**Background**

A public hospital supply agency stores small goods in 600 × 400 mm totes (ISO 3394). Staff now walk the racks. The agency is tendering for mobile robots that drive under a stored tote, lift it off the shelf and take it to a picker. The robots work in a closed area, on printed floor codes. The agency's own technicians maintain them.

**Goals**

- Carry 40 kg, hand-packed: the load's centre may lie 100 mm off along the tote and 50 mm across it.
- Lift the tote at least 20 mm clear of its shelf arms, in 3 s or less.
- Travel at 2 m/s and stop within 2 m, loaded.
- Work three hours between charges.
- Supply 1,500 robots a year at about €9,000 each.

**Constraints**

- Rack: each tote rests at 660 mm on arms 40 mm deep. The arms lie within a band 220 mm wide along the tote's centre line. The back frame stands 60 mm beyond the tote's end. Lanes are 520 mm wide, and empty robots pass under rear ties 520 mm above the floor.
- Turn on the spot, with a tote, in an 850 mm aisle.
- Mass up to 60 kg, so that two people can lift a dead robot.
- Floor dips up to 5 mm; all wheels must stay on the floor.
- See at least 80 × 80 mm of floor for the codes.
- 51.8 V battery. Existing docks charge at 58.8 V and 10 A through two sprung contacts, 80 and 56.5 mm above the floor.
- A stop button at each end; stops to IEC 60204-1.
- Battery exchange with hand tools, without lifting the robot. Wear parts must be of standard types.
- Dust and scraps of label fall from totes and must not reach the electronics.

The designer's answer:

**What the rack and the tote demand**

The robot must be lower than 520 mm with its lift down, yet hold a tote at 680 mm or more. The shelf arms fill the middle, so the tote must rest on something beside them, with free height below. The hard load cases are the first millimetres of the lift with 40 kg, and a stop with the load off centre.

**1. Two rails on posts straddle the arms**

The rails leave 256 mm between them at their ends, against the 220 mm band. Their tops stand at 415 mm lowered and 695 mm raised. Posts 90 mm high put the top plate's upper face at 600 mm when raised. The arms then have 20 mm below them, and the tote is 35 mm above them.

The rails are 5 mm 7075 plate. With the load centre at the brief's limits, a tote corner presses with 400 N × (1/2 + 100/600) × (1/2 + 50/400) = 167 N. The section beside the sensor slot is about 36 mm wide and 118 mm from the load: 19.7 Nm / 150 mm³ = 131 MPa, against a yield strength of about 500 MPa. Six nylon wedges form a 604 × 404 mm pocket.

A turning deck would add height and a fourth drive. The whole robot turns instead, in a circle of about 735 mm.

**2. A two-stage scissor gives 280 mm of stroke**

A plain screw column needs the stroke plus nut and bearings, about 350 mm. Only 289 mm lies between floor plate and top plate. A single scissor stage with 400 mm links would halve the pull, but its carriage would run 200 mm. Two stages of 280 mm links need 69 mm.

The price is force at the bottom, where the links lie at 10°. Payload, cradle and half the scissor make about 48.5 kg: 476 N × 2 / tan 10° = 5.4 kN, or about 5.9 kN with friction.

- **Motor:** 1.27 Nm through a 4:1 belt and a 4 mm lead at 90% gives 7.2 kN. The drive limits it to 10 kN.
- **Speed:** the carriage moves at 50 mm/s, so the stroke takes 1.4 s plus ramps.
- **Thrust bearings:** paired 7201 B. The equivalent load is 0.57 × 5.9 = 3.4 kN, against a catalogue rating of about 7.5 kN.
- **Links:** S355, 30 × 8 mm. At the middle eye, 49 Nm of bending and 2.7 kN of thrust give about 67 MPa at its lower half.
- **Bushes:** those at the lower crossing carry most, 1.5 × 2.7 = 4.1 kN. On 12 × 9 mm that is 38 MPa, or about 49 MPa on the heavier side with the load 50 mm aside. PTFE-lined bushes bear about 140 MPa in slow movement.

**3. The screw pulls in the plane of the pins**

With the load centred, the two profile rails then carry weight only. With it 50 mm aside, one side of the scissor pulls harder and twists the carriage. How far the cross shafts even this out, and what moment is left for the guide blocks, must be worked out before release. The pull bends the carriage beam at the nut's bore, which leaves 16 mm of its 44.5 mm height. With 55 mm of width: 2.95 kN × 154 mm / 8,070 mm³ = 56 MPa nominal. I estimate 100 MPa at the bore's edge, still to be tested. A 40 mm beam would nearly double both.

Base plate and both beams are aluminium. In steel they would add about 11 kg and break the 60 kg limit. The welded floor frame is steel, which keeps the centre of mass low under a raised tote.

**4. A bogie keeps four contacts on the floor**

On a rigid frame, a 5 mm dip can leave a drive wheel hanging. Separately sprung wheels would let the body roll under a raised tote. So one rigid bogie carries both drive wheels and the rear caster, and the body stands on its two pivots and the front caster. A 5 mm dip under both wheels swings the bogie about 1.9°; the stops allow 2.4°.

The pivots lie 132 mm behind the axle, so a load 100 mm aft still rests ahead of them. Two springs of 84 N press the bogie's nose down and give the empty robot grip.

**5. The gearbox lies inside the wheel**

The floor camera must sit on the centre line, and the motors leave 66 mm between them. With the gearbox wholly inboard, each motor would move in 26 mm and leave 14 mm. At 84 mm above the floor the camera sees about 90 × 110 mm.

Starting 90 kg at 1 m/s², with 2% rolling drag, takes 108 N, or 3.7 Nm a wheel. Motor and 8:1 gearbox give 9.7 Nm and 2.7 m/s. A smaller motor would do, but the cost aim favours one servo type in all three places, with one spare to stock.

**6. Power, stops and leads**

The 12 Ah pack holds 622 Wh, an average of 207 W over three hours. Copper strips at the dock's two heights take the charge, and a relay keeps them dead away from it.

A safety controller reads both stop buttons, the front contact edge and the scanner. Every stop takes the lift's torque off at once. For a button or an obstacle the wheels ramp down at 1.5 m/s²; for the contact edge their brakes close at once. With the lift up the robot only creeps, at 0.3 m/s, and before the lift rises the controller sets the wheel drives' ramp to 0.5 m/s²: 0.3² / (2 × 0.5) = 0.09 m.

Power leads run along one wall, and signals mostly along the other. The tote sensors' lead climbs the scissor from shaft to shaft, in loops of constant span. A lid covers the hatch above the boards.

**Making**

- Frame: laser-cut S235, bent, tabbed and welded; floor threads tapped afterwards in a jig.
- Links, lugs, brackets, top plate and rails: laser-cut. One link profile serves all eight places, and one rail both sides.
- Beams and tail block: sawn bar. Their feet are faced first, and the bores are set from those feet.
- Rockers: laser-cut plate, gearbox seat and pin eye finished in one set-up.
- Shafts and pins: turned 42CrMo4, with ground seats and journals.
- Covers, panel, guides and lenses: injection moulded, which 1,500 robots a year justify.
- Wheels: turned hubs with polyurethane moulded on.
- Bought: servos, drives, gearboxes, casters, ball screw, profile rails, belt, battery and sensors.

**Assembly and service**

1. Weld the frame; fit camera and servo drives.
2. Fit rockers, bogie bar, springs, casters and wheels.
3. Fit boards, skirts, fuse board and control panel.
4. Build the lift on its own base and lower it in.
5. Fit scanner, computer, safety controller and hatch lid.
6. Fit front shell and hood, then top plate, posts and rails.
7. Slide in the battery from the rear; add charging contacts and rear shell.

The battery comes out with the lift down, by six screws, all driven from the rear.

**Check against the brief**

| Target | Verdict |
|---|---|
| 40 kg payload | Met by calculation with the load centred; fatigue of beam and rails, and a lift with the load aside, to be tested |
| Load centre 100 mm along, 50 mm across | Missed; see below |
| 20 mm clear of the arms | Met: 35 mm |
| Lift in 3 s | 1.4 s plus ramps; to be tested |
| 2 m/s | Met: 2.7 m/s at rated motor speed |
| Stop within 2 m | 2² / (2 × 1.5) = 1.3 m plus reaction, where the treads grip (see below); to be tested |
| Three hours | To be tested |
| Ties at 520 mm, lane 520 mm | Met: 468 high, 460 wide |
| Back frame 60 mm beyond the tote | Met: rails reach 34 mm |
| 850 mm aisle | Met: about 735 mm |
| 60 kg | About 50 kg; to be weighed |
| 5 mm dips | Met: 1.9° of 2.4° |
| 80 × 80 mm of floor | Met: about 90 × 110 mm |
| Battery and dock | Voltage and heights met: 14 cells × 4.2 V = 58.8 V, strips at 80 and 56.5 mm. Whether the pack may be charged at 10 A must be settled with its maker |
| Stop buttons, IEC 60204-1 | Fitted at both ends; stop test to be done |
| Battery exchange, standard wear parts | Exchange met: six screws. Wear parts missed in part: bearings, bushes and belt are catalogue types, but wheel treads and charging strips are special. Can the agency accept these two as spares made to our drawings? |
| Scraps and dust | Missed: the lid over the hatch is open at two lead notches, with an open cable-tie slot beside it; rubber seals, slit for the leads and shaped to their curves, must close all three before release, and then be tested. The lift base's cut-out round belt guard and scanner is open under the hood too, and needs a cover |
| 1,500 a year at €9,000 | Not costed, nor is the yearly output planned: both need suppliers' quotes and capacities. Served by one servo type, repeated links and rails, and bought casters |

**Weak spots**

The model doesn't yet include any of the changes called for below or in the table: its pivots, springs and casters are still in their old places, and it lacks the screw's own brake, the rubber seals at the hatch and the cover for the base's cut-out.

- With the load 100 mm forward and 50 mm aside, a full stop needs an estimated friction of 0.78; the treads give 0.5 to 0.6. With it 100 mm aft, a reversing stop lifts the front caster. Until this is cured, trial runs must be made only with loads fixed in the middle of the tote.
- With the lift up, the robot only creeps, at 0.3 m/s. Even so, I estimate that a hard reversing stop lifts the front caster if the load lies more than 25 mm aft. That is why the ramp is softer there, but a stop by the brakes stays hard. For this and the point above, pivots, springs and casters must be placed anew. Tests before release must show that no load in the brief's range lifts a wheel or needs more friction than 0.45 in a stop, a tenth below the treads' lowest value.
- The lift's brake holds the load through the belt, which pulls about 60 N. If the belt breaks, the ball screw can run back. Before release the screw needs a brake of its own, tested to stop and hold the loaded lift without the belt. To hold takes 5.4 kN × 4 mm / 2π = 3.4 Nm, to stop takes more. Its size, its place and what trips it have still to be worked out, as the motor's encoder doesn't see the screw once the belt is gone.
- To reach controller and power board, cradle, hood and front shell must come off.
- The scanner is a plain obstacle scanner, so the area must stay closed.

design.py (build123d, millimetres) builds the pieces and their assembly, and ends with product, the parts list, where each made piece names the folder of its shop programs. Its other words: bodies: what moves as one, the first standing still; joins: how the copies of a body hold; joints: a tree, each at 0 in the pose drawn; stops: copies that meet at the end of a range; loops: pins that close a linkage; couples: gears, screws, belts and cables; rolls: how it runs on the floor; springs: their two ends; order: each copy with the way it comes from, and how far; show: about six seconds of the product at work; along: threaded on before the wire is fixed; carries: the load of its use; yearly: how many are made in a year; spec: the ratings, loads, sizes and flows of such a product; drives: what moves each axis; tools: tool points with their payload; harnesses: wires and cables with their ends, holds and runs, cut to length. Part 1 of 4:

FILE: design.py
"""Tote-lifting mobile robot: two drive wheels on a bogie, two casters and a two-stage scissor lift under a tote cradle.

The panel end (front) faces -y, the contact end (rear) +y. Covers and the large plates have their origin on the robot's centre line.
"""
from functools import cache
from itertools import accumulate
from math import asin, cos, degrees, hypot, pi, radians, sin, sqrt, tan

from build123d import *


# Threads and fits
PITCH = {3: 0.5, 4: 0.7, 5: 0.8, 6: 1.0, 8: 1.25}
CLEAR = {3: 3.4, 4: 4.5, 5: 5.5, 6: 6.6, 8: 8.5}
THREAD_L = {3: 9, 4: 9, 5: 13, 6: 12}
HEAD_ROOM = {3: 6.5, 6: 11}
CLINCH_HOLE = {4: 5.4, 5: 6.4}
STANDOFF_D, DOWEL_D, DOWEL_L, SMA_D = 4.2, 5, 10, 6.35
COLLAR_D, COLLAR_L, COLLAR_SLOT = 5.5, 3.2, 6  # M4 shoulder screws, under which rear shell and battery slide
PRESS, PLAY, JOURNAL_PLAY, LEAD_IN, EDGE_BREAK = 0.03, 0.04, 0.01, 0.5, 0.3

# Covers
BODY_R, FLANK, BLEND = 250, 228, 60
WALL, SEAM, DRAFT = 3, 1, 1
SKIRT_Z, SHELL_Z, SHELL_TOP, SHELL_EDGE, SHELL_FLANGE, SHELL_DRAFT = 21, 46, 167, 8, 21, 0.75
ARCH_R, SKIRT_WALL, FLANK_EDGE = 75, 3.5, 4
FLANK_FLANGE, LOCK_X, LOCK_Z, TONGUE_W = 26, 8, 171, 32
SHELL_FINGER_ANGLE, PANEL_FINGER_ANGLE, FINGER_H = 58, 21, 7
SHELL_SCREWS = [(side * x, y) for side in (-1, 1) for x, y in ((212, 22), (134, 192))]
SKIRT_SCREWS = [(0, 236)] + [(side * x, y) for side in (-1, 1) for x, y in ((191, 139), (214, 86))]
HOOD_Z, HOOD_TOP, HOOD_DRAFT, HOOD_EDGE, HOOD_RIM, HOOD_WALL = 175, 276, 2.5, 7, 2.5, 3.5
CROWN_X, CROWN_LEAN = 179, 6
BROW, BROW_X, BROW_LEAN = 12, 68, 35
SHOULDER_Z, SHOULDER_SLOPE = 216, 24
NOTCH_Y, NOTCH_Z, NOTCH_LEAN = -118, 202, 15
WELL_X, WELL_FRONT, WELL_REAR, WELL_R = 166, -146, 188, 236
HOOD_POST_H = 100
HOOD_POSTS = [(x, y) for x in (-80, 80) for y in (-207, 207)]
NUMBER_W, NUMBER_H, NUMBER_T, NUMBER_Z = 96, 56, 0.5, 239
NUMBER_R = BODY_R - (NUMBER_Z - HOOD_Z) * tan(radians(HOOD_DRAFT))
PANEL_R, PANEL_ANGLE, PANEL_Z, PANEL_TOP = 249.5, 51.5, 34, 105
POCKET_X, POCKET_W, POCKET_Z, POCKET_H, POCKET_DEPTH = 142, 92, 76, 46, 4
BUMPER_Z, BUMPER_H, BUMPER_T, BUMPER_ANGLE, BUMPER_LEAD_X = 22, 10, 8, 62, -20

# Controls, lights and charging contacts
SWITCH_X, SWITCH_Y, SWITCH_Z, BUTTON_HOLE = 153, 171, 75, 16.2
CUP_W, CUP_H, CUP_R = 44, 34, 248.5
START_X, START_Y = -114, 210
SMALL_BUTTONS, SMALL_HOLE = [(112, 214), (128, 204)], 8.2
SOUND_HOLES, SOUND_D = [(-27, 66), (0, 66)], 4
LAMP_Z, LAMPS = 80, [(-40.5, 244), (-13.5, 248), (13.5, 248), (40.5, 244)]
PANEL_WELLS = [(START_X, SWITCH_Z, START_Y, 21, BUTTON_HOLE), *[(x, LAMP_Z, y, 11, SMALL_HOLE) for x, y in SMALL_BUTTONS],  # x, z, floor, well, hole
               (SWITCH_X, SWITCH_Z, SWITCH_Y + WALL, 26, BUTTON_HOLE), *[(x, LAMP_Z, y, 19.4, BUTTON_HOLE) for x, y in LAMPS]]
PANEL_SCREW_Z, STOP_BEHIND, MAIN_BEHIND, START_BEHIND, LAMP_BEHIND, SMALL_BEHIND = 44, 26, 24, 22, 18, 16
LENS_W, LENS_H, LENS_Y, LENS_EAR, LENS_SCREW_X = 118, 14, 228.6, 2, 66
FRONT_LIGHT_Z, REAR_LIGHT_Z = 46, 120
CONTACT_Y, STRIP_T = 241, 3
UPPER_STRIP, LOWER_STRIP = (72, 22, 80), (54, 12, 56.5)  # width, height, z
CONTACT_WINDOWS = [(76, 33, 83), (58, 13, 56.5)]
STRIP_SCREW_X, BLOCK_SCREW_X, BLOCK_SCREW_Z, BLOCK_Z, BLOCK_SIZE = 21, 33.5, 86, 74, (78, 54)
TERMINAL_L, TERMINAL_SPACER, RING_T, WAVE_T = 15, (4.3, 8, 4), 0.8, 0.5
TAIL_BRACKET_Y, TAIL_BRACKET_T, TAIL_BRACKET_W, TAIL_BRACKET_X = 221, 3, 112, 48
BLOCK_H = CONTACT_Y - TAIL_BRACKET_Y - TAIL_BRACKET_T
STRIP_SCREWS = [(side * STRIP_SCREW_X, strip[2]) for strip in (UPPER_STRIP, LOWER_STRIP) for side in (-1, 1)]
SWITCH_T, SWITCH_W, SWITCH_NECK, SWITCH_FOOT = 3, 46, 32, [(-13.5, -17), (13.5, -17)]
SWITCH_PLACES = [(-SWITCH_X, -1), (SWITCH_X, -1), (SWITCH_X, 1)]  # x and end

# Chassis
FLOOR_Z, FLOOR_T, FRAME_T, BRACKET_T = 20, 6, 4, 2
FLOOR_TOP = FLOOR_Z + FLOOR_T
SIDE_X, SIDE_L, SIDE_FLANGE, SIDE_TAB_YS, SIDE_HEEL, FLANGE_NOTCH = 144, 240, 30, (-100, 62), (80, 71), (22, 24)
TAB_L, TAB_H, TAB_PLAY = 20, 5, 0.4
SHELF_Z, SHELF_Y, SHELF_W, SHELF_TAB_X, LEG_SCREW_Z = 72, 145, 172, 40, 55
SHELF_LEG = TAIL_BRACKET_Y - FRAME_T / 2 - SHELF_Y
BRIDGE_X, BRIDGE_FRONT, BRIDGE_L, SPLASH_Y = 46, -23, 54, 40
BASE_Z, BASE_T = 158, 6
BASE_TOP = BASE_Z + BASE_T
BASE_SCREW_X, BASE_SCREW_YS = 164, (-106, 0, 78)
TIE_YS, TIE_Z = (25, 100), 128
STRAP_SCREW, STRAP_T, STRAP_TRAIL = (0, 90), 1.5, 30
CASTER_X, CASTER_Y, CASTER_Z, CASTER_R, CASTER_TRAIL, CASTER_T, CASTER_HOLES = 77, 183, 58, 20, 12, 6, (40, 28)

# Wheels and their bogie
WHEEL_R, WHEEL_X, WHEEL_W, HUB_R, HUB_WEB, CAP_T = 68, 185, 40, 62, 14, 3
CAP_SCREWS = [(r * cos(radians(a)), r * sin(radians(a))) for r, first, step in ((50, 0, 60), (23, 30, 120)) for a in range(first, 360, step)]
WHEEL_BOLT_R, WHEEL_PILOT, WHEEL_BOLT_SEAT, HUB_BORE_R, HUB_FILLET = 22, 20, 7, 54, 4
RIM_GROOVES, RIM_GROOVE = (8, 20, 32), (1.5, 4)  # places; depth and width
ROCKER_X, ROCKER_T, ROCKER_R, ROCKER_EYE, BOGIE_SWING = 175, 16, 45, 14, 2.4
PIVOT_Y, PIVOT_Z, PIVOT_W, PIVOT_L, PIVOT_HOLES = 132, 54, 44, 30, (31, 16)
PIVOT_JOURNAL = PIVOT_W + 2 + 0.3  # over both bush flanges, with end play
PIVOT_X = ROCKER_X - (ROCKER_T + PIVOT_JOURNAL) / 2
BAR_Y, BAR_W, BAR_H, BAR_HOLES, BAR_THREAD_L, BAR_REBATE, ROCKER_TAIL_H = 100, 25, 20, 13, 14, 1, 18
ARM_T, ARM_W, ARM_HOLES, ARM_FRONT, ARM_REAR = 8, 52, 32, 84, 204
STOP_Y, NOSE_Z, NOSE_H, STOP_POST_D = -85, 49, 12, 8
STOP_BORE, STOP_D, STOP_GAP = 7.8, 13, 9.5
SPRING_WIRE, SPRING_D, SPRING_COILS, SPRING_FREE, SPRING_L = 1.8, 18, 12, 82, 42  # 2.1 N/mm, 84 N as fitted
SPRING_Z = NOSE_Z + NOSE_H
DROOP_L, BUMP_L, STOP_TOP = NOSE_Z - STOP_GAP - FLOOR_TOP, SPRING_L - STOP_GAP, SPRING_Z + SPRING_L
GEAR_RATIO, GEAR_PILOT, GEAR_BOLT_R, GEAR_FLANGE, GEAR_BACK = 8, 64, 39, 6, 14
SUN_HUB_R, SUN_CLAMP = 15, Pos(3, -10.5, -5.5) * Rot(0, 90, 0)
GEAR_X = ROCKER_X - ROCKER_T / 2
GEAR_NOSE = WHEEL_X + WHEEL_W - HUB_WEB - GEAR_X

# Servo with the standard 60 mm flange
SERVO_W, SERVO_PILOT, SERVO_BOLT_R, SERVO_SHAFT, SERVO_SHAFT_L, SERVO_FLANGE = 60, 50, 35, 14, 30, 7
STATOR_L, BRAKE_L, ENCODER_L, SERVO_SOCKET, SERVO_NECK, SERVO_SHOULDER = 72, 28, 20, 37, 17, 4
PHASE_SOCKET, FEEDBACK_SOCKET = -STATOR_L - BRAKE_L / 2, -STATOR_L - BRAKE_L - ENCODER_L / 2
SERVO_NM, SERVO_PEAK_NM, SERVO_RPM = 1.27, 3.8, 3000

# Scissor lift
LINK_L, LINK_W, LINK_T, LINK_X, LINK_ANGLE = 280, 30, 8, 140, 10
STROKE = 280
FIXED_Y, FOOT_Z = -118, 200
SPAN, RISE = LINK_L * cos(radians(LINK_ANGLE)), LINK_L * sin(radians(LINK_ANGLE))
TRAVEL = SPAN - sqrt(LINK_L ** 2 - (RISE + STROKE / 2) ** 2)
SLIDE_Y, CROSS_Y = FIXED_Y + SPAN, FIXED_Y + SPAN / 2
FIXED_FOOT, SLIDING_FOOT = (FIXED_Y, FOOT_Z), (SLIDE_Y, FOOT_Z)
LOWER_CROSS, UPPER_CROSS = (CROSS_Y, FOOT_Z + RISE / 2), (CROSS_Y, FOOT_Z + 1.5 * RISE)
FRONT_KNEE, REAR_KNEE = (FIXED_Y, FOOT_Z + RISE), (SLIDE_Y, FOOT_Z + RISE)
TOP_PIVOT, TOP_ROLLER = (FIXED_Y, FOOT_Z + 2 * RISE), (SLIDE_Y, FOOT_Z + 2 * RISE)
SHAFT_D, SEAT_D, PIN_D, SEAT_L, JOURNAL_L, PIN_SEAT_L = 16, 14, 12, 8.5, 9.7, 24
BUSH_L, BUSH_FLANGE, END_PLAY, WASHER_T = 9, 1, 0.3, 1.6
OUTER_SHOULDER, INNER_SHOULDER = LINK_X + SEAT_L, LINK_X - BUSH_FLANGE - END_PLAY
OUTER_X = OUTER_SHOULDER + END_PLAY + BUSH_FLANGE
ROLLER_D, ROLLER_W, TRACK_T = 32, 10, 2
SUPPORT_D, SUPPORT_T = 18, 1.2  # DIN 988 washer, the abutment of a 6201
ROLLER_X = OUTER_SHOULDER + SUPPORT_T

# Lift drive
BEAM_W, HEAD_BAR, CARRIAGE_BAR, FACED, PIN_PROUD = 40, 60, 45, 0.5, 0.4
CARRIAGE_W = 55  # wider than the head beam on its front side, as the nut's bore takes most of its height
HEAD_H, CARRIAGE_H = HEAD_BAR - FACED, CARRIAGE_BAR - FACED
HEAD_FACE = FIXED_Y - BEAM_W / 2
HEAD_SCREW_XS, HEAD_DOWEL_X, TAIL_DOWEL_X, DOWEL_SEAT_D, DOWEL_SEAT_L = (-105, -55, 55, 105), 125, 28, 5.02, 6
SCREW_D, SCREW_LEAD, NUT_D, NUT_L, NUT_BOLT_R, NUT_FLANGE = 16, 4, 28, 40, 19, 10
NUT_BORE = NUT_D + 0.5  # the nut finds its place on the screw before its flange is tightened
NUT_BOLTS = [(NUT_BOLT_R * cos(radians(a)), NUT_BOLT_R * sin(radians(a))) for a in (-45, 0, 45, 135, 180, 225)]  # DIN 69051 flange
THRUST_D, THRUST_W, THRUST_SHOULDER, SPACER_D, SPACER_BORE, SPACER_L = 32, 10, 26, 18, 12.2, 12
TAIL_Y, TAIL_W, TAIL_T, TAIL_SCREW_X, TAIL_SHOULDER, TAIL_BEARING = 205, 70, 16, 17, 22, (10, 26, 8)
TAIL_SEAT_L, NOSE_L = TAIL_BEARING[2] + 1, 8
MOTOR_PLATE_T, MOTOR_PLATE_THREAD_L, MOTOR_PLATE_SCREWS = 5, 14, [(x, z) for x in (-26, 26) for z in (-26, 12)]
BELT_W, BELT_CENTRES, SMALL_TEETH, LARGE_TEETH, PULLEY_W = 15, 81.3, 30, 120, 19
SMALL_R, LARGE_R, BELT_T = 13.95, 56.9, 1.3
GUARD_RADII, GUARD_H, GUARD_WALL, GUARD_EAR = (63, 44), 37.5, 2, 12
GUARD_SCREWS = [(side * x, z) for x, z in ((52, 48), (53, -BELT_CENTRES)) for side in (-1, 1)]
MOTOR_Z, PULLEY_Y = FOOT_Z - BELT_CENTRES, HEAD_FACE - SPACER_L
KEY_Y = PULLEY_Y - PULLEY_W / 2
GUIDE_X, GUIDE_Y, GUIDE_W, GUIDE_L, GUIDE_PITCH, GUIDE_H, GUIDE_HOLES = 100, 124, 15, 120, 40, 16, (25, 20)
GUIDE_PIN_SPAN, GUIDE_PIN_H = 100, 3
CARRIAGE_Z, CARRIAGE_SEAT = BASE_TOP + GUIDE_H, 26.5
BUFFER_X, BUFFER_D, BUFFER_L, STOP_ROD_L, STUD_L = 30, 20, 15, 135, 10
LIMITS, LIMIT_HOLES = [(-68, SLIDE_Y), (-42, SLIDE_Y - TRAVEL + 1)], [(-5, -14), (5, -14)]

# Top plate and cradle
PLATE_R, PLATE_X, PLATE_T, EAR_X, EAR_W = 246, 160, 5, 187, 38
PLATE_Z = TOP_ROLLER[1] + ROLLER_D / 2 + TRACK_T
PLATE_TOP = PLATE_Z + PLATE_T
POST_X, POST_Y, POST_T, POST_W, POST_H, POST_EDGE, POST_HOLES = 171, 131, 15, 25, 90, 2, 13
RAIL_Z, RAIL_T = PLATE_TOP + POST_H, 5
RAIL_TOP = RAIL_Z + RAIL_T
RAIL_IN, RAIL_OUT, RAIL_END = 158, 230, 334
TOTE_W, TOTE_L, TOTE_PLAY = 400, 600, 2  # Euro tote, ISO 3394
RAIL_HALF = [(RAIL_OUT, 175), (182, 319), (150, RAIL_END), (128, RAIL_END), (128, 285), (RAIL_IN, 240)]
WEDGE_W, WEDGE_H, WEDGE_FACE, WEDGE_TIP, WEDGE_WALL, END_WEDGE_X = 18, 53, 20, 5, 2.2, 138
END_WEDGE_L, SIDE_WEDGE_L = RAIL_END - TOTE_L / 2 - TOTE_PLAY, RAIL_OUT - TOTE_W / 2 - TOTE_PLAY
WEDGE_SCREWS, WEDGE_PILOT_L = [(5, 0), (17, 0)], 16  # from the face that guides
SENSOR_X, SENSOR_Y, SENSOR_SIZE, SENSOR_HOLES = 172, 182, (44, 30, 25), [(8, -11), (8, 11)]
SENSOR_SOCKET = Plane.XZ.offset(SENSOR_SIZE[1] / 2 + 7).location * Pos(14, -12)
LUG_HOLES, KEEPER_X, KEEPER_HOLES, TRACK_X, TRACK_HOLES = 28, 100, 104, 153, 114
KEEPER_Y = SLIDE_Y - TRAVEL / 2
LANDING_X, LANDING_Y = 131, 173

# Electrics
BOARD_W, BOARD_L, BOARD_T, BOARD_X, BOARD_Y, BOARD_Z, BOARD_HOLES = 110, 96, 1.6, 58, -92, 34, (100, 86)
LIGHT_BOARD, BOARD_CORNER = (142, 18), 3
FUSE_BOARD, FUSE_HOLES, FUSE_X, FUSE_Y, FUSE_Z, FUSE_STANDOFF = (86, 62), (76, 52), 147, 121, 123, 10
FUSE_PEG, FUSE_HOLDERS = 2.4, {"PACK": (19, 18), "DOCK": (-8, -3), "LOGIC": (-23, -8)}
FUSE_BRACKET_T, FUSE_TAB, FUSE_FORK, FUSE_SCREW_YS = 3, (34, 28), 36, (94, 108)
DRIVE_SIZE, DRIVE_FOOT, DRIVE_HOLES = (96, 64, 28), 4, 86
DRIVE_Y, DRIVE_Z, LIFT_DRIVE = -84, 96, (62, -180)
DRIVE_SOCKETS = {"supply": (-22, -18, "XT60"), "motor": (22, 18, "MR30"), "feedback": (22, -18, "Micro-Fit 2x3"),
                 "in": (-24, 18, "JST PHD 2x5"), "out": (-3, 18, "JST PHD 2x5"), "resistor": (0, -18, "JST VH 2")}
RESISTOR_AT, RESISTOR_SIZE, RESISTOR_HOLES, RESISTOR_FOOT = (191, -70), (28, 50, 14), 60, 2
BATTERY_SIZE, BATTERY_Y, BATTERY_SOCKET_Y, BATTERY_SOCKET_Z, BATTERY_PLUG, BATTERY_LEAD = (200, 160, 76), 118, 40, 52, "JST PH 3", (186, 140)
BATTERY_FOOT_T, BATTERY_EAR, BATTERY_EAR_L, BATTERY_LIP_X, BATTERY_LIP_W = 3, (111, 91), 24, 73, 26
CAMERA_Z, CAMERA_W, CAMERA_H, CAMERA_NOSE, CAMERA_HOLES, CAMERA_PORT_Z = 84, 30, 46, 20, (22, 22), 36
FUNNEL_FOOT, FUNNEL_TOP, FUNNEL_WALL, FUNNEL_FLANGE, FUNNEL_HOLES, CAMERA_WINDOW = (68, 82), (37, 38), 2.5, (96, 92), (82, 72), (70, 86)
SCANNER_Y, SCANNER_Z, SCANNER_W, SCANNER_HOLES, BELT_GAP = -207, 124, 50, 40, 58
SCANNER_SCREWS = [(65, -194), (65, -208)]
COMPUTER_X, COMPUTER_Y, COMPUTER_SIZE = -107, -157, (84, 30, 62)
COMPUTER_HOLES, AERIALS = [(-14, -21), (32, -21)], [(-30, -6), (30, -6)]
COMPUTER_PORTS = {"camera": (-24, "RJ45"), "scanner": (0, "RJ45"), "supply": (24, "JST XH 4")}
SAFETY_PORTS = {"signals": (0, "JST PHD 2x9"), "scanner": (24, "JST PH 3")}
HATCH_Y, HATCH_SIZE, BASE_TIE_X = -35, (160, 80), 66
LID_SIZE, LID_T, LID_HOLES, LID_NOTCHES = (186, 92), 1.5, 174, [(-54, -1, 44), (-58, 1, 10)]  # x, end, width
SOCKETS = {"XT60": (15.6, 8, 8.5), "MR30": (17, 7, 6.5), "Micro-Fit 2x3": (11, 8, 6.5), "JST VH 2": (8.3, 8.9, 7.5),
           "RJ45": (11.9, 6.8, 13.5),  # jack opening, IEC 60603-7
           "JST XH 2": (7.7, 6.1, 5.5), "JST XH 4": (13, 6.5, 6.5), "JST ZH 2": (4.6, 3.5, 3.5),
           **{f"JST PH {pins}": (2 * pins + 2.2, 5, 5) for pins in (2, 3, 4)}, **{f"JST PHD 2x{pins}": (2 * pins + 2.2, 5.4, 5) for pins in (5, 9)}}

UP = (Align.CENTER, Align.CENTER, Align.MIN)
DOWN = (Align.CENTER, Align.CENTER, Align.MAX)
CUT = Mode.SUBTRACT
SIDES = (-1, 1)


# ---------------------------------------------------------------- shared features

def facing(point, way):
    """A place at the point, with its z along the way."""
    return Plane(origin=point, z_dir=way).location


def upright(y):
    """The plane across the robot at y: x to the right, z up, its normal toward the panel end."""
    return Plane.XZ.offset(-y)


def corners(size, x=0, y=0):
    """The four points of a rectangular hole pattern."""
    return [(x + i * size[0] / 2, y + j * size[1] / 2) for i in SIDES for j in SIDES]


def ring(radius, count, start=0):
    """The points of a bolt circle."""
    return [(radius * cos(radians(start + 360 * k / count)), radius * sin(radians(start + 360 * k / count))) for k in range(count)]


def drilled(d, depth):
    """Blind holes with the drill's point, down from the current places."""
    with BuildPart(mode=Mode.PRIVATE) as tool:
        with BuildSketch(Plane.XZ):
            Polygon((0, 0), (0, -depth - 0.3 * d), (d / 2, -depth), (d / 2, 0), align=None)
        revolve(axis=Axis.Z)
    add(tool.part, mode=CUT)


def tapped(d, depth=None):
    """Blind threads, drilled three pitches deeper."""
    depth = depth or THREAD_L[d]
    Cylinder(d / 2, depth, align=DOWN, mode=CUT)
    drilled(d - PITCH[d], depth + 3 * PITCH[d])


def countersunk(d):
    """Through holes for ISO 10642 heads."""
    CounterSinkHole(CLEAR[d] / 2, 1.12 * d, counter_sink_angle=90)


def rims(part, d):
    """The full circles of that diameter."""
    return part.edges().filter_by(GeomType.CIRCLE).filter_by(lambda e: e.is_closed and abs(2 * e.radius - d) < 0.001)


def near(shapes, point):
    return shapes.sort_by_distance(point)[0]


def bent(line, t):
    """Section of sheet bent at right angles along its middle line; the inner radius is the thickness."""
    points = [Vector(p) for p in line]
    ways = [(b - a).normalized() for a, b in zip(points, points[1:])]
    turns = list(zip([Vector()] + ways, ways + [Vector()]))
    shifts = [Vector(-(a + b).Y, (a + b).X) * t / 2 for a, b in turns]
    with BuildSketch() as section:
        with BuildLine():
            Polyline([p - s for p, s in zip(points, shifts)] + [p + s for p, s in zip(points, shifts)][::-1], close=True)
        make_face()
        for p, (a, b) in zip(points[1:-1], turns[1:-1]):
            fillet(near(section.vertices(), p + (b - a) * t / 2), t)
            fillet(near(section.vertices(), p - (b - a) * t / 2), 2 * t)
    return section.sketch


def turned(*profile):
    """Half section of a round piece about z, from (radius, z) points."""
    with BuildSketch(Plane.XZ) as section:
        Polygon(*profile, align=None)
    return section.sketch


def creases(part, above, hollow):
    """The sharp edges above that height: the hollow ones or those that stand out."""
    found, beside = [], {}
    for face in part.faces():
        for edge in face.edges():
            beside.setdefault(edge, []).append(face)
    for edge, faces in beside.items():
        point = edge @ 0.5
        if len(faces) == 2 and point.Z > above:
            a, b = (f.normal_at(point) for f in faces)
            if a.get_angle(b) > 3 and part.is_inside(point + (a - b).normalized() * 0.3) == hollow:
                found.append(edge)
    return found


def outline(inset=0, z=0):
    """The body's plan: two arcs between flat flanks."""
    with BuildSketch(Plane.XY.offset(z)) as plan:
        Circle(BODY_R - inset)
        Rectangle(2 * (FLANK - inset), 3 * BODY_R, mode=Mode.INTERSECT)
        fillet(plan.vertices(), BLEND - inset)
    return plan.sketch


def wrapped(large_r, small_r):
    """The outline round two circles: one on the ball screw, one on the lift motor below it."""
    lean = degrees(asin((large_r - small_r) / BELT_CENTRES))
    with BuildSketch() as loop:
        with BuildLine():
            large = CenterArc((0, 0), large_r, -lean, 180 + 2 * lean)
            small = CenterArc((0, -BELT_CENTRES), small_r, 180 + lean, 180 - 2 * lean)
            Line(large @ 1, small @ 0)
            Line(small @ 1, large @ 0)
        make_face()
    return loop.sketch


def collar_slot():
    """An open slot that slides toward -y onto a shoulder screw at the origin; its mouth widens."""
    with BuildSketch() as slot:
        SlotCenterPoint((0, -10), (0, 1), COLLAR_SLOT)
        Polygon((0, -4), (-8, -34), (8, -34), align=None)
    return slot.sketch


def sector(angle, z):
    """A wedge from the centre toward the panel end, so many degrees to each side."""
    reach = 1.2 * BODY_R
    with BuildSketch(Plane.XY.offset(z)) as wedge:
        Polygon((0, 0), (-reach * tan(radians(angle)), -reach), (reach * tan(radians(angle)), -reach), align=None)
    return wedge.sketch


# ---------------------------------------------------------------- hole patterns that two pieces share

FLOOR_SKIRT = [(x, end * y) for end in SIDES for x, y in SKIRT_SCREWS]
FLOOR_BRACKETS = [(x + u, end * (SWITCH_Y + v)) for x, end in SWITCH_PLACES for u, v in SWITCH_FOOT]
FLOOR_DRIVE = [(LIFT_DRIVE[0] + side * DRIVE_HOLES / 2, LIFT_DRIVE[1]) for side in SIDES]
FLOOR_THREADS = FLOOR_SKIRT + FLOOR_BRACKETS + FLOOR_DRIVE + corners(FUNNEL_HOLES) + [STRAP_SCREW]
FUNNEL_DOWELS = [(side * FUNNEL_HOLES[0] / 2, 0) for side in SIDES]
PIVOT_SCREWS = [p for side in SIDES for p in corners(PIVOT_HOLES, side * PIVOT_X, PIVOT_Y)]
STOP_POSTS = [(side * ROCKER_X, STOP_Y) for side in SIDES]
FLOOR_SUNK = PIVOT_SCREWS + STOP_POSTS
BAR_SCREWS = corners((2 * ROCKER_X, BAR_HOLES), 0, BAR_Y)
ARM_SCREWS = corners((ARM_HOLES, BAR_HOLES), CASTER_X, BAR_Y)
BOARD_POSTS = [p for side in SIDES for p in corners(BOARD_HOLES, side * BOARD_X, BOARD_Y)]
FUSE_SCREWS = [(y, FUSE_Z) for y in FUSE_SCREW_YS]
BATTERY_EARS = [(side * BATTERY_EAR[0], BATTERY_EAR[1]) for side in SIDES]
LEG_SCREW_XS = [side * x for x in (TAIL_BRACKET_X, BATTERY_LIP_X) for side in SIDES]
BASE_SCREWS = [(side * BASE_SCREW_X, y) for side in SIDES for y in BASE_SCREW_YS]
FRONT_SHELL_SCREWS = [(x, -y) for x, y in SHELL_SCREWS]
TAIL_SCREWS = [(side * TAIL_SCREW_X, TAIL_Y) for side in SIDES]
GUIDE_SCREWS = [(side * GUIDE_X, GUIDE_Y + k * GUIDE_PITCH) for side in SIDES for k in (-1, 0, 1)]
CARRIAGE_SCREWS = [p for side in SIDES for p in corners(GUIDE_HOLES, side * GUIDE_X, SLIDE_Y)]
LIMIT_SCREWS = [(x + u, y + v) for x, y in LIMITS for u, v in LIMIT_HOLES]
COMPUTER_SCREWS = [(COMPUTER_X + x, COMPUTER_Y + y) for x, y in COMPUTER_HOLES]
SAFETY_SCREWS = [(-x, y) for x, y in COMPUTER_SCREWS]
RESISTOR_SCREWS = [(RESISTOR_AT[0], RESISTOR_AT[1] + end * RESISTOR_HOLES / 2) for end in SIDES]
LID_SCREWS = [(side * LID_HOLES / 2, HATCH_Y) for side in SIDES]
BASE_THREADS = FRONT_SHELL_SCREWS + SHELL_SCREWS + SCANNER_SCREWS + COMPUTER_SCREWS + SAFETY_SCREWS + RESISTOR_SCREWS + LID_SCREWS
BASE_DOWELS = [(side * x, y) for x, y in ((HEAD_DOWEL_X, FIXED_Y), (TAIL_DOWEL_X, TAIL_Y)) for side in SIDES]
GUIDE_PINS = corners((2 * GUIDE_X - GUIDE_W - DOWEL_D, GUIDE_PIN_SPAN), 0, GUIDE_Y)  # the rails' reference edges lie against them
LANDINGS = [(side * LANDING_X, LANDING_Y) for side in SIDES]
POSTS = corners((2 * POST_X, 2 * POST_Y))
POST_SCREWS = [(x, y + side * POST_HOLES / 2) for x, y in POSTS for side in SIDES]
PLATE_SCREWS = corners((2 * LINK_X + LINK_T, LUG_HOLES), 0, FIXED_Y) + corners((2 * KEEPER_X, KEEPER_HOLES), 0, KEEPER_Y)
TRACK_SCREWS = corners((2 * TRACK_X, TRACK_HOLES), 0, KEEPER_Y)
WEDGE_PLACES = [Pos(END_WEDGE_X, end * (RAIL_END - END_WEDGE_L)) * Rot(0, 0, end * 90) for end in SIDES] + [Pos(RAIL_OUT - SIDE_WEDGE_L, 0)]


# ---------------------------------------------------------------- covers

@cache
def shell_form(inset=0):
    """The orange band as a solid, or the room inside it; its upper edge is rounder on the arcs than on the flanks."""
    r, top, edge = BODY_R - inset - (SHELL_TOP - SHELL_Z) * tan(radians(SHELL_DRAFT)), SHELL_TOP - inset, SHELL_EDGE - inset
    with BuildPart() as form:
        extrude(outline(inset, SHELL_Z), top - SHELL_Z, taper=SHELL_DRAFT)
        fillet(form.edges().group_by(Axis.Z)[-1], FLANK_EDGE - inset)
        with BuildSketch(Plane.XZ):
            with Locations((r - edge + 0.2, top - edge + 0.1)):
                Rectangle(2 * edge, 2 * edge, align=Align.MIN)
                Circle(edge, mode=CUT)
        revolve(axis=Axis.Z, mode=CUT)
    return form.part


def half_shell(end):
    """One end of the band, with its halves of the wheel arches and the flange by which it hangs on the lift base."""
    lean = tan(radians(DRAFT))
    with BuildPart() as shell:
        add(shell_form())
        add(shell_form(WALL), mode=CUT)
        with BuildSketch(Plane.XY.offset(BASE_TOP - 1)) as opening:
            Circle(BODY_R - SHELL_FLANGE)
            Rectangle(2 * (FLANK - FLANK_FLANGE), 3 * BODY_R, mode=Mode.INTERSECT)
            fillet(opening.vertices(), BLEND - SHELL_FLANGE)
        extrude(amount=2 * WALL, taper=DRAFT, mode=CUT)
        with BuildSketch(Plane.YZ):
            with BuildLine():
                arch = CenterArc((0, WHEEL_R), ARCH_R, 90 - end * 0.7, -end * 87)
                Polyline(arch @ 1, (end * (ARCH_R + 2), 0), (-end * 300, 0), (-end * 300, HOOD_Z),
                         ((arch @ 0).X - end * lean * (HOOD_Z - WHEEL_R - ARCH_R), HOOD_Z), arch @ 0)
            make_face()
        extrude(amount=BODY_R, both=True, mode=CUT)
    return shell.part


def make_front_shell():
    with BuildPart() as shell:
        add(half_shell(-1))
        extrude(sector(PANEL_ANGLE + 0.35, SHELL_Z - 1), PANEL_TOP + SEAM / 2 - SHELL_Z + 1, taper=DRAFT, mode=CUT)
        with Locations([(x, y, SHELL_TOP) for x, y in FRONT_SHELL_SCREWS]):
            Hole(CLEAR[4] / 2, 2 * WALL)
    return shell.part


def rear_windows():
    """The openings for stop button, light bar and charging contacts, as the mould's slide forms them."""
    with BuildPart() as windows:
        with BuildSketch(upright(BODY_R + 10)):
            with Locations((SWITCH_X, SWITCH_Z)):
                RectangleRounded(CUP_W + 4, CUP_H + 4, 6)
        extrude(amount=BODY_R + 15 - SWITCH_Y, taper=DRAFT)
        with BuildSketch(upright(BODY_R + 10)):
            with Locations((0, REAR_LIGHT_Z)):
                SlotOverall(LENS_W + SEAM, LENS_H + SEAM)
            for width, height, z in CONTACT_WINDOWS:
                with Locations((0, z)):
                    RectangleRounded(width + SEAM / 2, height + SEAM / 2, 2)
        extrude(amount=30, taper=DRAFT)
    return windows.part


def make_rear_shell():
    """The battery's door: it slides under four shoulder screws and is locked by two screws, reached through the groove."""
    lug = TAIL_Y + TAIL_T / 2
    with BuildPart() as shell:
        add(half_shell(1))
        add(rear_windows(), mode=CUT)
        with BuildSketch(Plane.XY.offset(BASE_TOP)):
            with Locations(SHELL_SCREWS):
                add(collar_slot())
        extrude(amount=WALL, mode=CUT)
        with Locations((0, lug, BASE_TOP)):  # tongue and lug
            Box(TONGUE_W, BODY_R - SHELL_FLANGE - lug + 1, WALL, align=(Align.CENTER, Align.MIN, Align.MIN))
        with BuildSketch(Plane.XY.offset(SHELL_TOP)):
            with Locations((0, lug + WALL / 2)):
                Rectangle(TONGUE_W, WALL)
        extrude(amount=HOOD_Z - SHELL_TOP - SEAM, taper=DRAFT / 2)
        with BuildSketch(upright(lug + WALL)):
            with Locations([(side * LOCK_X, LOCK_Z) for side in SIDES]):
                Circle(CLEAR[3] / 2)
                Trapezoid(CLEAR[3], WALL, 90 + DRAFT, align=(Align.CENTER, Align.MIN))
        extrude(amount=WALL, mode=CUT)
    return shell.part


@cache
def hood_form(inset=0):
    """The hood as a solid, or the room inside it: a narrow crown, sloping shoulders, two notches and two bevelled brows at the panel end."""
    lean, slope = radians(CROWN_LEAN), radians(SHOULDER_SLOPE)
    crown = Plane((CROWN_X, 0, HOOD_TOP), z_dir=(cos(lean), 0, sin(lean))).offset(-inset)
    shoulder = Plane((FLANK, 0, SHOULDER_Z), z_dir=(sin(slope), 0, cos(slope))).offset(-inset)
    back = NOTCH_Y + inset * tan(radians(45 - NOTCH_LEAN / 2))
    with BuildPart() as scoop:
        with Locations(shoulder):
            Box(600, 600, 150, align=UP)
        with BuildSketch(Plane.YZ):
            Polygon((-300, NOTCH_Z - inset), (back, NOTCH_Z - inset), (back + 100 * tan(radians(NOTCH_LEAN)), NOTCH_Z - inset + 100), (-300, NOTCH_Z + 100), align=None)
        extrude(amount=BODY_R)
        split(bisect_by=crown)
    brow_r = BODY_R - (HOOD_TOP - HOOD_Z) * tan(radians(HOOD_DRAFT)) - BROW - inset * sqrt(2)
    with BuildPart() as brow:
        revolve(turned((brow_r - 1, HOOD_TOP + 1), (brow_r + 2 * BROW, HOOD_TOP - 2 * BROW), (brow_r + 2 * BROW, HOOD_TOP + 1)), -Axis.Z, 90)
        split(bisect_by=Plane((BROW_X, 0, HOOD_TOP - BROW), z_dir=(cos(radians(BROW_LEAN)), 0, sin(radians(BROW_LEAN)))).offset(-inset))
    with BuildPart() as form:
        extrude(outline(inset, HOOD_Z), HOOD_TOP - HOOD_Z - inset, taper=HOOD_DRAFT)
        add([scoop.part, scoop.part.mirror(Plane.YZ)], mode=CUT)
        fillet(creases(form.solid(), HOOD_Z + 1, hollow=True), 5 + inset)
        fillet(creases(form.solid(), HOOD_Z + 1, hollow=False), HOOD_EDGE - inset)
        add([brow.part, brow.part.mirror(Plane.YZ)], mode=CUT)
    return form.part


def hood_recesses():
    """The well through which the scissor rises, and four screw cups, as the cavity half forms them."""
    with BuildPart() as recesses:
        with BuildSketch(Plane.XY.offset(HOOD_TOP + 1)) as well:
            with Locations((0, (WELL_FRONT + WELL_REAR) / 2)):
                Rectangle(2 * WELL_X, WELL_REAR - WELL_FRONT)
            Circle(WELL_R, mode=Mode.INTERSECT)
            fillet(well.vertices(), 8)
        extrude(amount=-HOOD_WALL - 1.5, taper=DRAFT)
        with BuildSketch(Plane.XY.offset(HOOD_TOP + 1)):
            with Locations(HOOD_POSTS):
                Circle(5.6)
        extrude(amount=BASE_TOP + HOOD_POST_H + WALL - HOOD_TOP - 1, taper=DRAFT)
    return recesses.part


@cache
def hood_skin():
    with BuildPart() as skin:
        add(hood_form())
        fillet(skin.edges().group_by(Axis.Z)[0], HOOD_RIM)
    return skin.part


def hood_room():
    """The hollow under the hood, less the screw cups' walls, with their holes."""
    seat = BASE_TOP + HOOD_POST_H
    with BuildPart() as room:
        add(hood_form(HOOD_WALL))
        with Locations([(x, y, seat) for x, y in HOOD_POSTS]):
            Cone(7.9, 8.2, HOOD_TOP - seat, align=UP, mode=CUT)
            Cylinder(CLEAR[5] / 2, WALL, align=UP)
    return room.part


def make_hood():
    with BuildPart() as hood:
        add(hood_skin())
        add(hood_room(), mode=CUT)
        add(hood_recesses(), mode=CUT)
    return hood.part


def make_number_plate():
    """Blank adhesive plate, curved like the hood; its back touches y = 0."""
    with BuildPart() as plate:
        with BuildSketch(Plane.YZ):
            Rectangle(NUMBER_T, NUMBER_H, align=(Align.MIN, Align.CENTER))
        revolve(axis=Axis((0, -NUMBER_R, 0), (0, 0, 1)), revolution_arc=degrees(NUMBER_W / 2 / NUMBER_R))
        mirror(about=Plane.YZ)
    return plate.part


def fingers(angle, length, cover_inset, cover_z):
    """Two ribs inside the skirt that back a cover's lower edge."""
    with BuildPart() as ribs:
        for inset, top in ((2, cover_z - 1.5), (cover_inset, cover_z + FINGER_H)):
            with BuildSketch(Plane.XY.offset(FLOOR_TOP)):
                with PolarLocations(BODY_R - inset, 2, 270 - angle, 4 * angle):
                    Rectangle(length, inset + 0.4, align=(Align.MAX, Align.CENTER))
            extrude(amount=top - FLOOR_TOP, taper=DRAFT)
    return ribs.part


def make_rear_skirt():
    """Black band under the shell; it covers the floor plate's edge and is screwed to it by five tabs. Drawn toward -y."""
    top, lean = SHELL_Z - SEAM / 2, tan(radians(DRAFT))
    with BuildPart() as skirt:
        extrude(outline(0, SKIRT_Z), top - SKIRT_Z, taper=DRAFT)
        extrude(outline(SKIRT_WALL, FLOOR_TOP), top, taper=-DRAFT, mode=CUT)
        extrude(outline(SKIRT_WALL, FLOOR_TOP), -FLOOR_T, taper=-DRAFT, mode=CUT)
        with BuildSketch(Plane.YZ):
            Polygon((-ARCH_R - 0.5, SKIRT_Z), (300, SKIRT_Z), (300, SKIRT_Z + 50), (-ARCH_R - 0.5 - 50 * lean, SKIRT_Z + 50), align=None)
        extrude(amount=BODY_R, both=True, mode=CUT)
        with BuildSketch(Plane.XY.offset(FLOOR_TOP)):
            for x, y in SKIRT_SCREWS:
                reach = Vector(x, 0 if y < 100 else -y).normalized() * 12
                SlotCenterPoint(Vector(x, -y) + reach, (x, -y), 14)
            add(outline(2), mode=Mode.INTERSECT)
            with Locations([(x, -y) for x, y in SKIRT_SCREWS]):
                Circle(CLEAR[4] / 2, mode=CUT)
        extrude(amount=WALL)
        add(fingers(SHELL_FINGER_ANGLE, 7, WALL, SHELL_Z))
    return skirt.part


def make_front_skirt():
    """The same band, stepped down for the control panel and notched for the bumper's lead."""
    with BuildPart() as skirt:
        add(make_rear_skirt())
        extrude(sector(PANEL_ANGLE + 0.2, SHELL_Z), PANEL_Z - SEAM / 2 - SHELL_Z, taper=DRAFT, mode=CUT)
        with BuildSketch(Plane.XY.offset(PANEL_Z)):
            with Locations((BUMPER_LEAD_X, -BODY_R)):
                Rectangle(6, 20)
        extrude(amount=FLOOR_TOP + 0.5 - PANEL_Z, taper=DRAFT, mode=CUT)
        add(fingers(PANEL_FINGER_ANGLE, 10, BODY_R - PANEL_R + WALL, PANEL_Z))
    return skirt.part


def panel_pockets(grown):
    """The two shallow pockets at the panel's ends, or with a wall round them their backs."""
    with BuildPart() as pockets:
        with BuildSketch(upright(-BODY_R)):
            with Locations([(side * POCKET_X, POCKET_Z) for side in SIDES]):
                RectangleRounded(POCKET_W + 2 * grown, POCKET_H + 2 * grown, 5 + grown)
        extrude(amount=-110, taper=DRAFT)
        Cylinder(PANEL_R - POCKET_DEPTH - grown, SHELL_TOP, align=UP, mode=CUT)
    return pockets.part


def panel_recesses():
    """Pockets, button wells and windows, as the cavity half forms them."""
    face = upright(-BODY_R - 1)
    with BuildPart() as recesses:
        add(panel_pockets(0))
        for x, z, floor, d, _ in PANEL_WELLS:
            with Locations(facing((x, -floor, z), (0, -1, 0))):
                Cone(d / 2, d / 2 + 0.7, 40, align=UP)
        with BuildSketch(face):
            with Locations((-SWITCH_X, SWITCH_Z)):
                RectangleRounded(CUP_W + 3.6, CUP_H + 3.6, 5.8)
        extrude(amount=SWITCH_Y - BODY_R - 10, taper=DRAFT)
        with BuildSketch(face):
            with Locations((0, FRONT_LIGHT_Z)):
                SlotOverall(LENS_W + SEAM / 2, LENS_H + SEAM / 2)
            with Locations(SOUND_HOLES):
                Circle(SOUND_D / 2)
        extrude(amount=-15, taper=DRAFT)
    return recesses.part


def make_control_panel():
    bosses = [((side * LENS_SCREW_X, -LENS_Y - LENS_EAR, FRONT_LIGHT_Z), 2.3, 7) for side in SIDES]
    bosses += [((side * SWITCH_X, -SWITCH_Y, PANEL_SCREW_Z), 2.8, 20) for side in SIDES]
    lean = WALL * tan(radians(DRAFT))
    with BuildPart() as panel:
        revolve(turned((PANEL_R - WALL, PANEL_Z + lean), (PANEL_R + WALL, PANEL_Z - lean),
                       (PANEL_R + WALL, PANEL_TOP + lean), (PANEL_R - WALL, PANEL_TOP - lean)), Axis.Z)
        add(panel_pockets(WALL))
        for x, z, floor, d, _ in PANEL_WELLS:
            with Locations(facing((x, WALL - floor, z), (0, -1, 0))):
                Cone(d / 2 + 2.5, d / 2 + 3.2, 40, align=UP)
        for foot, pilot, depth in bosses:
            with Locations(facing(foot, (0, -1, 0))):
                Cone(pilot / 2 + 2, pilot / 2 + 2.5, 30, align=UP)
                Cone(pilot / 2, pilot / 2 - 0.01 * depth, depth, align=UP, mode=CUT)
        with BuildSketch():
            add(sector(PANEL_ANGLE, 0))
            Circle(PANEL_R, mode=Mode.INTERSECT)
        extrude(amount=SHELL_TOP, mode=Mode.INTERSECT)
        add(panel_recesses(), mode=CUT)
        for x, z, floor, _, hole in PANEL_WELLS:
            with Locations(facing((x, -floor, z), (0, -1, 0))):
                Cylinder(hole / 2, 2 * WALL, align=DOWN, mode=CUT)
    return panel.part


def cup_form(inset=0, trim=True):
    with BuildPart() as form:
        with BuildSketch(Plane.XY.offset(WALL if inset else 0)):
            RectangleRounded(CUP_W - 2 * inset, CUP_H - 2 * inset, 4 - inset)
        extrude(amount=50, taper=-DRAFT)
        if trim:
            with Locations((SWITCH_X, 0, -SWITCH_Y)):
                Cylinder(CUP_R, 2 * CUP_H, rotation=(90, 0, 0), mode=Mode.INTERSECT)
    return form.part


def make_stop_cup():
    """Yellow guard round a stop button; its rim follows the body's curve."""
    with BuildPart() as cup:
        add(cup_form())
        add(cup_form(2, trim=False), mode=CUT)
        Hole(BUTTON_HOLE / 2)
    return cup.part


def lens_form(inset=0):
    with BuildPart() as form:
        with BuildSketch():
            SlotOverall(LENS_W - 2 * inset, LENS_H - 2 * inset)
        extrude(amount=30, taper=DRAFT)
        with Locations((0, 0, -LENS_Y)):
            Cylinder(PANEL_R - inset, 2 * LENS_H, rotation=(90, 0, 0), mode=Mode.INTERSECT)
    return form.part


def make_lens():
    with BuildPart() as lens:
        with BuildSketch():
            SlotOverall(*LIGHT_BOARD)
            with GridLocations(2 * LENS_SCREW_X, 0, 2, 1):
                Circle(CLEAR[3] / 2, mode=CUT)
        extrude(amount=LENS_EAR)
        add(lens_form())
        add(lens_form(2), mode=CUT)
    return lens.part


def block_form(inset=0):
    with BuildPart() as form:
        with BuildSketch():
            RectangleRounded(BLOCK_SIZE[0] - 2 * inset, BLOCK_SIZE[1] - 2 * inset, 4.5 - inset)
        extrude(amount=BLOCK_H - inset, taper=DRAFT)
    return form.part


def make_contact_block():
    """Insulating carrier of the charging strips; its pale rib shows above them."""
    with BuildPart() as block:
        add(block_form())
        add(block_form(WALL), mode=CUT)
        with BuildSketch(Plane.XY.offset(BLOCK_H)):
            with Locations((0, 95.5 - BLOCK_Z)):
                RectangleRounded(UPPER_STRIP[0], 5, 1.5)
        extrude(amount=STRIP_T, taper=10)
        with Locations([(side * BLOCK_SCREW_X, BLOCK_SCREW_Z - BLOCK_Z) for side in SIDES]):
            Cone(3.4, 3.7, BLOCK_H - 1, align=UP)
            Cone(1.4, 1.25, BLOCK_H - WALL, align=UP, mode=CUT)
        with Locations([(x, z - BLOCK_Z) for x, z in STRIP_SCREWS]):
            Hole(CLEAR[3] / 2)
        with Locations([(0, strip[2] - BLOCK_Z) for strip in (UPPER_STRIP, LOWER_STRIP)]):
            Hole(TERMINAL_SPACER[1] / 2 + 0.3)  # the terminals pass freely, so that no plastic lies in their joints
    return block.part


def contact_strip(width, height):
    with BuildPart() as strip:
        with BuildSketch():
            RectangleRounded(width, height, 2)
        extrude(amount=STRIP_T)
        with Locations([(side * STRIP_SCREW_X, 0, STRIP_T) for side in SIDES]):
            countersunk(3)
        Hole(4 / 2)  # for a flush clinch stud
    return strip.part


def make_upper_strip():
    return contact_strip(*UPPER_STRIP[:2])


def make_lower_strip():
    return contact_strip(*LOWER_STRIP[:2])


# ---------------------------------------------------------------- chassis

def tabs(width, length, y, at):
    """Trims a wall's lower edge to the tabs that locate it in the floor plate for welding."""
    with BuildSketch(Plane.YZ) as waste:
        with Locations((y, -TAB_H / 2)):
            Rectangle(length, TAB_H)
        with Locations([(tab, -TAB_H / 2) for tab in at]):
            Rectangle(TAB_L, TAB_H, mode=CUT)
    extrude(waste.sketch, width, both=True, mode=CUT)

def make_floor_plate():
    slots = [(side * (SIDE_X + FRAME_T / 2), y) for side in SIDES for y in SIDE_TAB_YS] + [(side * BRIDGE_X - CASTER_X, -CASTER_Y) for side in SIDES]
    with BuildPart() as plate:
        with BuildSketch() as plan:
            add(outline(SKIRT_WALL + 0.5))
            with GridLocations(2 * FLANK, 0, 2, 1):
                RectangleRounded(94, 124, 6, mode=CUT)  # wheels
                RectangleRounded(150, 60, 6, mode=CUT)  # gearboxes
            with Locations([(end * CASTER_X, end * CASTER_Y) for end in SIDES]):
                Circle(37.5, mode=CUT)
            RectangleRounded(*CAMERA_WINDOW, 6, mode=CUT)
            with Locations(slots):
                Rectangle(FRAME_T + TAB_PLAY, TAB_L + TAB_PLAY, mode=CUT)
            with Locations(corners((2 * SHELF_TAB_X, 2 * SHELF_LEG), 0, SHELF_Y)):
                Rectangle(TAB_L + TAB_PLAY, FRAME_T + TAB_PLAY, mode=CUT)
        extrude(plan.sketch, FLOOR_T)
        with Locations(FLOOR_THREADS):
            Hole(4 / 2)
        with Locations(BOARD_POSTS):
            Hole(STANDOFF_D / 2)
        with Locations(FUNNEL_DOWELS):
            Hole(DOWEL_D / 2)
        with Locations([facing((x, y, 0), (0, 0, -1)) for x, y in FLOOR_SUNK]):
            countersunk(5)
    return plate.part


def side_wall(tie_ys):
    """As the right one stands."""
    height, half = BASE_Z - FLOOR_TOP, FRAME_T / 2
    with BuildPart() as wall:
        extrude(Plane.XZ * bent([(half, -TAB_H), (half, height - half), (SIDE_FLANGE, height - half)], FRAME_T), SIDE_L / 2, both=True)
        tabs(SIDE_FLANGE, SIDE_L, 0, SIDE_TAB_YS)
        with BuildSketch(Plane.YZ):
            RectangleRounded(88, 164, 10)  # the wheel motor passes here
            with Locations((SIDE_L / 2, 0)):
                RectangleRounded(SIDE_L - 2 * SIDE_HEEL[0], 2 * (SIDE_HEEL[1] - FLOOR_TOP), 10)  # and the bogie's bar here
            with Locations([(DRIVE_Y, DRIVE_Z - FLOOR_TOP + side * DRIVE_HOLES / 2) for side in SIDES]):
                Circle(CLINCH_HOLE[4] / 2)
            with Locations([(y, TIE_Z - FLOOR_TOP + 5 * side) for y in tie_ys for side in SIDES]):
                SlotOverall(10, FRAME_T)  # bridges for cable ties
        extrude(amount=FRAME_T, mode=CUT)
        with BuildSketch(Plane.XY.offset(height)):
            with Locations([(ROCKER_X - SIDE_X, y) for y in (STOP_Y, BAR_Y)]):
                RectangleRounded(*FLANGE_NOTCH, 3)  # the spring and the bar's screws go in from above
        extrude(amount=-FRAME_T, mode=CUT)
        with Locations([(BASE_SCREW_X - SIDE_X, y, height) for y in BASE_SCREW_YS]):
            Hole(CLINCH_HOLE[5] / 2)
    return wall.part


def make_right_wall():
    with BuildPart() as wall:
        add(side_wall(TIE_YS[:1]))
        with Locations([facing((0, y, z - FLOOR_TOP), (1, 0, 0)) for y, z in FUSE_SCREWS]):
            Hole(CLINCH_HOLE[4] / 2)
    return wall.part


def make_left_wall():
    with BuildPart() as wall:
        add(side_wall(TIE_YS))
        mirror(about=Plane.YZ, mode=Mode.REPLACE)
    return wall.part


def saddle(half_width, underside):
    """Section of the cross-members that stand on the floor plate."""
    top = underside - FLOOR_TOP + FRAME_T / 2
    return Plane.XZ * bent([(-half_width, -TAB_H), (-half_width, top), (half_width, top), (half_width, -TAB_H)], FRAME_T)


def make_battery_shelf():
    """Bridges the bogie's bar and caster; x runs toward the contact end."""
    with BuildPart() as shelf:
        extrude(saddle(SHELF_LEG, SHELF_Z), SHELF_W / 2, both=True)
        tabs(2 * SHELF_LEG, SHELF_W, 0, (-SHELF_TAB_X, SHELF_TAB_X))
        with BuildSketch(Plane.XY.offset(SHELF_Z - FLOOR_TOP)):
            with Locations((BATTERY_EAR[1] - SHELF_Y, 0)):
                RectangleRounded(BATTERY_EAR_L, 2 * BATTERY_EAR[0] + 18, 5)
        extrude(amount=FRAME_T)
        with BuildSketch(Plane.YZ.offset(SHELF_LEG)):
            with GridLocations(SHELF_W, 0, 2, 1):
                RectangleRounded(64, 32, 5)  # the caster swivels under here
            with Locations([(x, LEG_SCREW_Z - FLOOR_TOP) for x in LEG_SCREW_XS]):
                Circle(CLINCH_HOLE[5] / 2)
        extrude(amount=FRAME_T, both=True, mode=CUT)
        with Locations([(y - SHELF_Y, x) for x, y in BATTERY_EARS]):
            Hole(4 / 2)
    return shelf.part


def make_caster_bridge():
    """Its third leg keeps what the caster throws up away from the boards."""
    top, middle = CASTER_Z - FLOOR_TOP + FRAME_T / 2, BRIDGE_FRONT + BRIDGE_L / 2
    with BuildPart() as bridge:
        extrude(Pos(0, middle) * saddle(BRIDGE_X, CASTER_Z), BRIDGE_L / 2, both=True)
        tabs(2 * BRIDGE_X, BRIDGE_L, middle, [0])
        extrude(Plane.YZ * bent([(0, top), (SPLASH_Y, top), (SPLASH_Y, 0)], FRAME_T), BRIDGE_X - 2 * FRAME_T, both=True)
        with Locations(corners(CASTER_HOLES)):
            Hole(4 / 2)
    return bridge.part


def make_switch_bracket():
    half, height = SWITCH_T / 2, SWITCH_Z - FLOOR_TOP
    with BuildPart() as bracket:
        extrude(Plane.YZ * bent([(-22.5, half), (-half, half), (-half, 14)], SWITCH_T), SWITCH_W / 2, both=True)
        with BuildSketch(upright(0)):
            with Locations((0, 14)):
                Rectangle(SWITCH_NECK, height - 14, align=(Align.CENTER, Align.MIN))
            with Locations((0, height)):
                Circle(SWITCH_NECK / 2)
                Circle(BUTTON_HOLE / 2, mode=CUT)
            with Locations((0, PANEL_SCREW_Z - FLOOR_TOP)):
                Circle(2, mode=CUT)
        extrude(amount=SWITCH_T)
        with Locations(SWITCH_FOOT):
            Hole(CLEAR[4] / 2)
    return bracket.part


def make_contact_bracket():
    """Carries the contact block and the rear light bar, and comes off toward the rear; origin behind the block's middle."""
    light = REAR_LIGHT_Z - BLOCK_Z
    with BuildPart() as bracket:
        with BuildSketch():
            with Locations((0, -BLOCK_SIZE[1] / 2)):
                RectangleRounded(TAIL_BRACKET_W, light + BLOCK_SIZE[1] / 2, 4, align=(Align.CENTER, Align.MIN))
            with Locations((0, light)):
                RectangleRounded(2 * LENS_SCREW_X + 16, 26, 4)
                RectangleRounded(26, 14, 3, mode=CUT)
                with GridLocations(2 * LENS_SCREW_X, 0, 2, 1):
                    Circle(STANDOFF_D / 2, mode=CUT)
            RectangleRounded(52, 46, 5, mode=CUT)
            with Locations([(side * BLOCK_SCREW_X, BLOCK_SCREW_Z - BLOCK_Z) for side in SIDES]):
                Circle(2, mode=CUT)
            with Locations([(side * TAIL_BRACKET_X, LEG_SCREW_Z - BLOCK_Z) for side in SIDES]):
                Circle(CLEAR[5] / 2, mode=CUT)
        extrude(amount=TAIL_BRACKET_T)
    return bracket.part


def make_fuse_bracket():
    """Faces the fuses toward the rear shell; two arms reach round the wall's end, and the board's plugs stand between them."""
    half, wall = FUSE_BRACKET_T / 2, FUSE_X - SIDE_X - FRAME_T
    root = wall - 4 * FUSE_BRACKET_T
    with BuildPart() as bracket:
        with BuildSketch():
            RectangleRounded(FUSE_BOARD[0] + 2, FUSE_BOARD[1] + 2, 4)
            with Locations((root, 0)):
                RectangleRounded(FUSE_BOARD[0], FUSE_FORK, half, align=(Align.MIN, Align.CENTER), mode=CUT)
            with Locations(corners(FUSE_HOLES)):
                Circle(STANDOFF_D / 2, mode=CUT)
        extrude(amount=FUSE_BRACKET_T)
        extrude(Plane.XZ * bent([(root, half), (wall - half, half), (wall - half, -FUSE_TAB[0])], FUSE_BRACKET_T), FUSE_TAB[1] / 2, both=True)
        with Locations([facing((wall, 0, y - FUSE_Y), (1, 0, 0)) for y in FUSE_SCREW_YS]):
            Hole(CLEAR[4] / 2)
    return bracket.part


def make_scanner_bracket():
    """Hangs the scanner so that it looks through the groove under the hood; origin under the scanner."""
    half, top = BRACKET_T / 2, BASE_TOP - SCANNER_Z
    with BuildPart() as bracket:
        extrude(upright(6) * bent([(-27, -half), (BELT_GAP - 4, -half), (BELT_GAP - 4, top + half), (73, top + half)], BRACKET_T), 14, both=True)
        with GridLocations(SCANNER_HOLES, 0, 2, 1):
            Hole(CLEAR[3] / 2)
        with Locations([(x, y - SCANNER_Y) for x, y in SCANNER_SCREWS]):
            Hole(CLEAR[4] / 2)
    return bracket.part


def funnel_form(inset=0):
    """The camera mount's funnel as a solid, or the room inside it."""
    with BuildPart() as form:
        for (width, length), z in ((FUNNEL_FOOT, 0), (FUNNEL_TOP, CAMERA_Z - FLOOR_TOP)):
            with BuildSketch(Plane.XY.offset(z)):
                RectangleRounded(width - 2 * inset, length - 2 * inset, 5 - inset)
        loft(ruled=True)
        if inset:
            split(bisect_by=Plane.XY.offset(CAMERA_Z - FLOOR_TOP - inset), keep=Keep.BOTTOM)
    return form.part


def make_camera_mount():
    """Holds the camera high enough to see 90 x 110 of the floor, and shuts the floor plate's window."""
    with BuildPart() as mount:
        with BuildSketch():
            RectangleRounded(*FUNNEL_FLANGE, 6)
        extrude(amount=WALL, taper=DRAFT)
        add(funnel_form())
        add(funnel_form(FUNNEL_WALL), mode=CUT)
        Hole(CAMERA_NOSE / 2 + 0.1)
        with Locations(corners(CAMERA_HOLES)):
            Hole(CLEAR[3] / 2)
        with Locations(corners(FUNNEL_HOLES)):
            Hole(CLEAR[4] / 2)
        with Locations(FUNNEL_DOWELS):
            Hole(DOWEL_D / 2 + 0.1)
    return mount.part


# ---------------------------------------------------------------- wheels and bogie

def rocker_profile():
    """Seen along the axle, which is the origin: x toward the contact end, y up."""
    pivot, tail = Vector(PIVOT_Y, PIVOT_Z - WHEEL_R), CASTER_Z - WHEEL_R
    with BuildSketch() as profile:
        Circle(ROCKER_R)
        SlotCenterPoint((PIVOT_Y, (pivot.Y + tail + ROCKER_TAIL_H - ROCKER_EYE) / 2), pivot, 2 * ROCKER_EYE)
        with Locations((0, NOSE_Z - WHEEL_R)):
            Rectangle(11 - STOP_Y, NOSE_H, align=(Align.MAX, Align.MIN))
        with Locations((0, tail - BAR_REBATE)):
            Rectangle(PIVOT_Y, ROCKER_TAIL_H + BAR_REBATE, align=Align.MIN)
        fillet(profile.vertices().filter_by(lambda v: abs(hypot(v.X, v.Y) - ROCKER_R) < 0.01), 12)
        fillet(near(profile.vertices(), (PIVOT_Y - ROCKER_EYE, tail - BAR_REBATE)), 2.5)
        fillet(profile.vertices().group_by(Axis.X)[0], 2)
    return profile.sketch
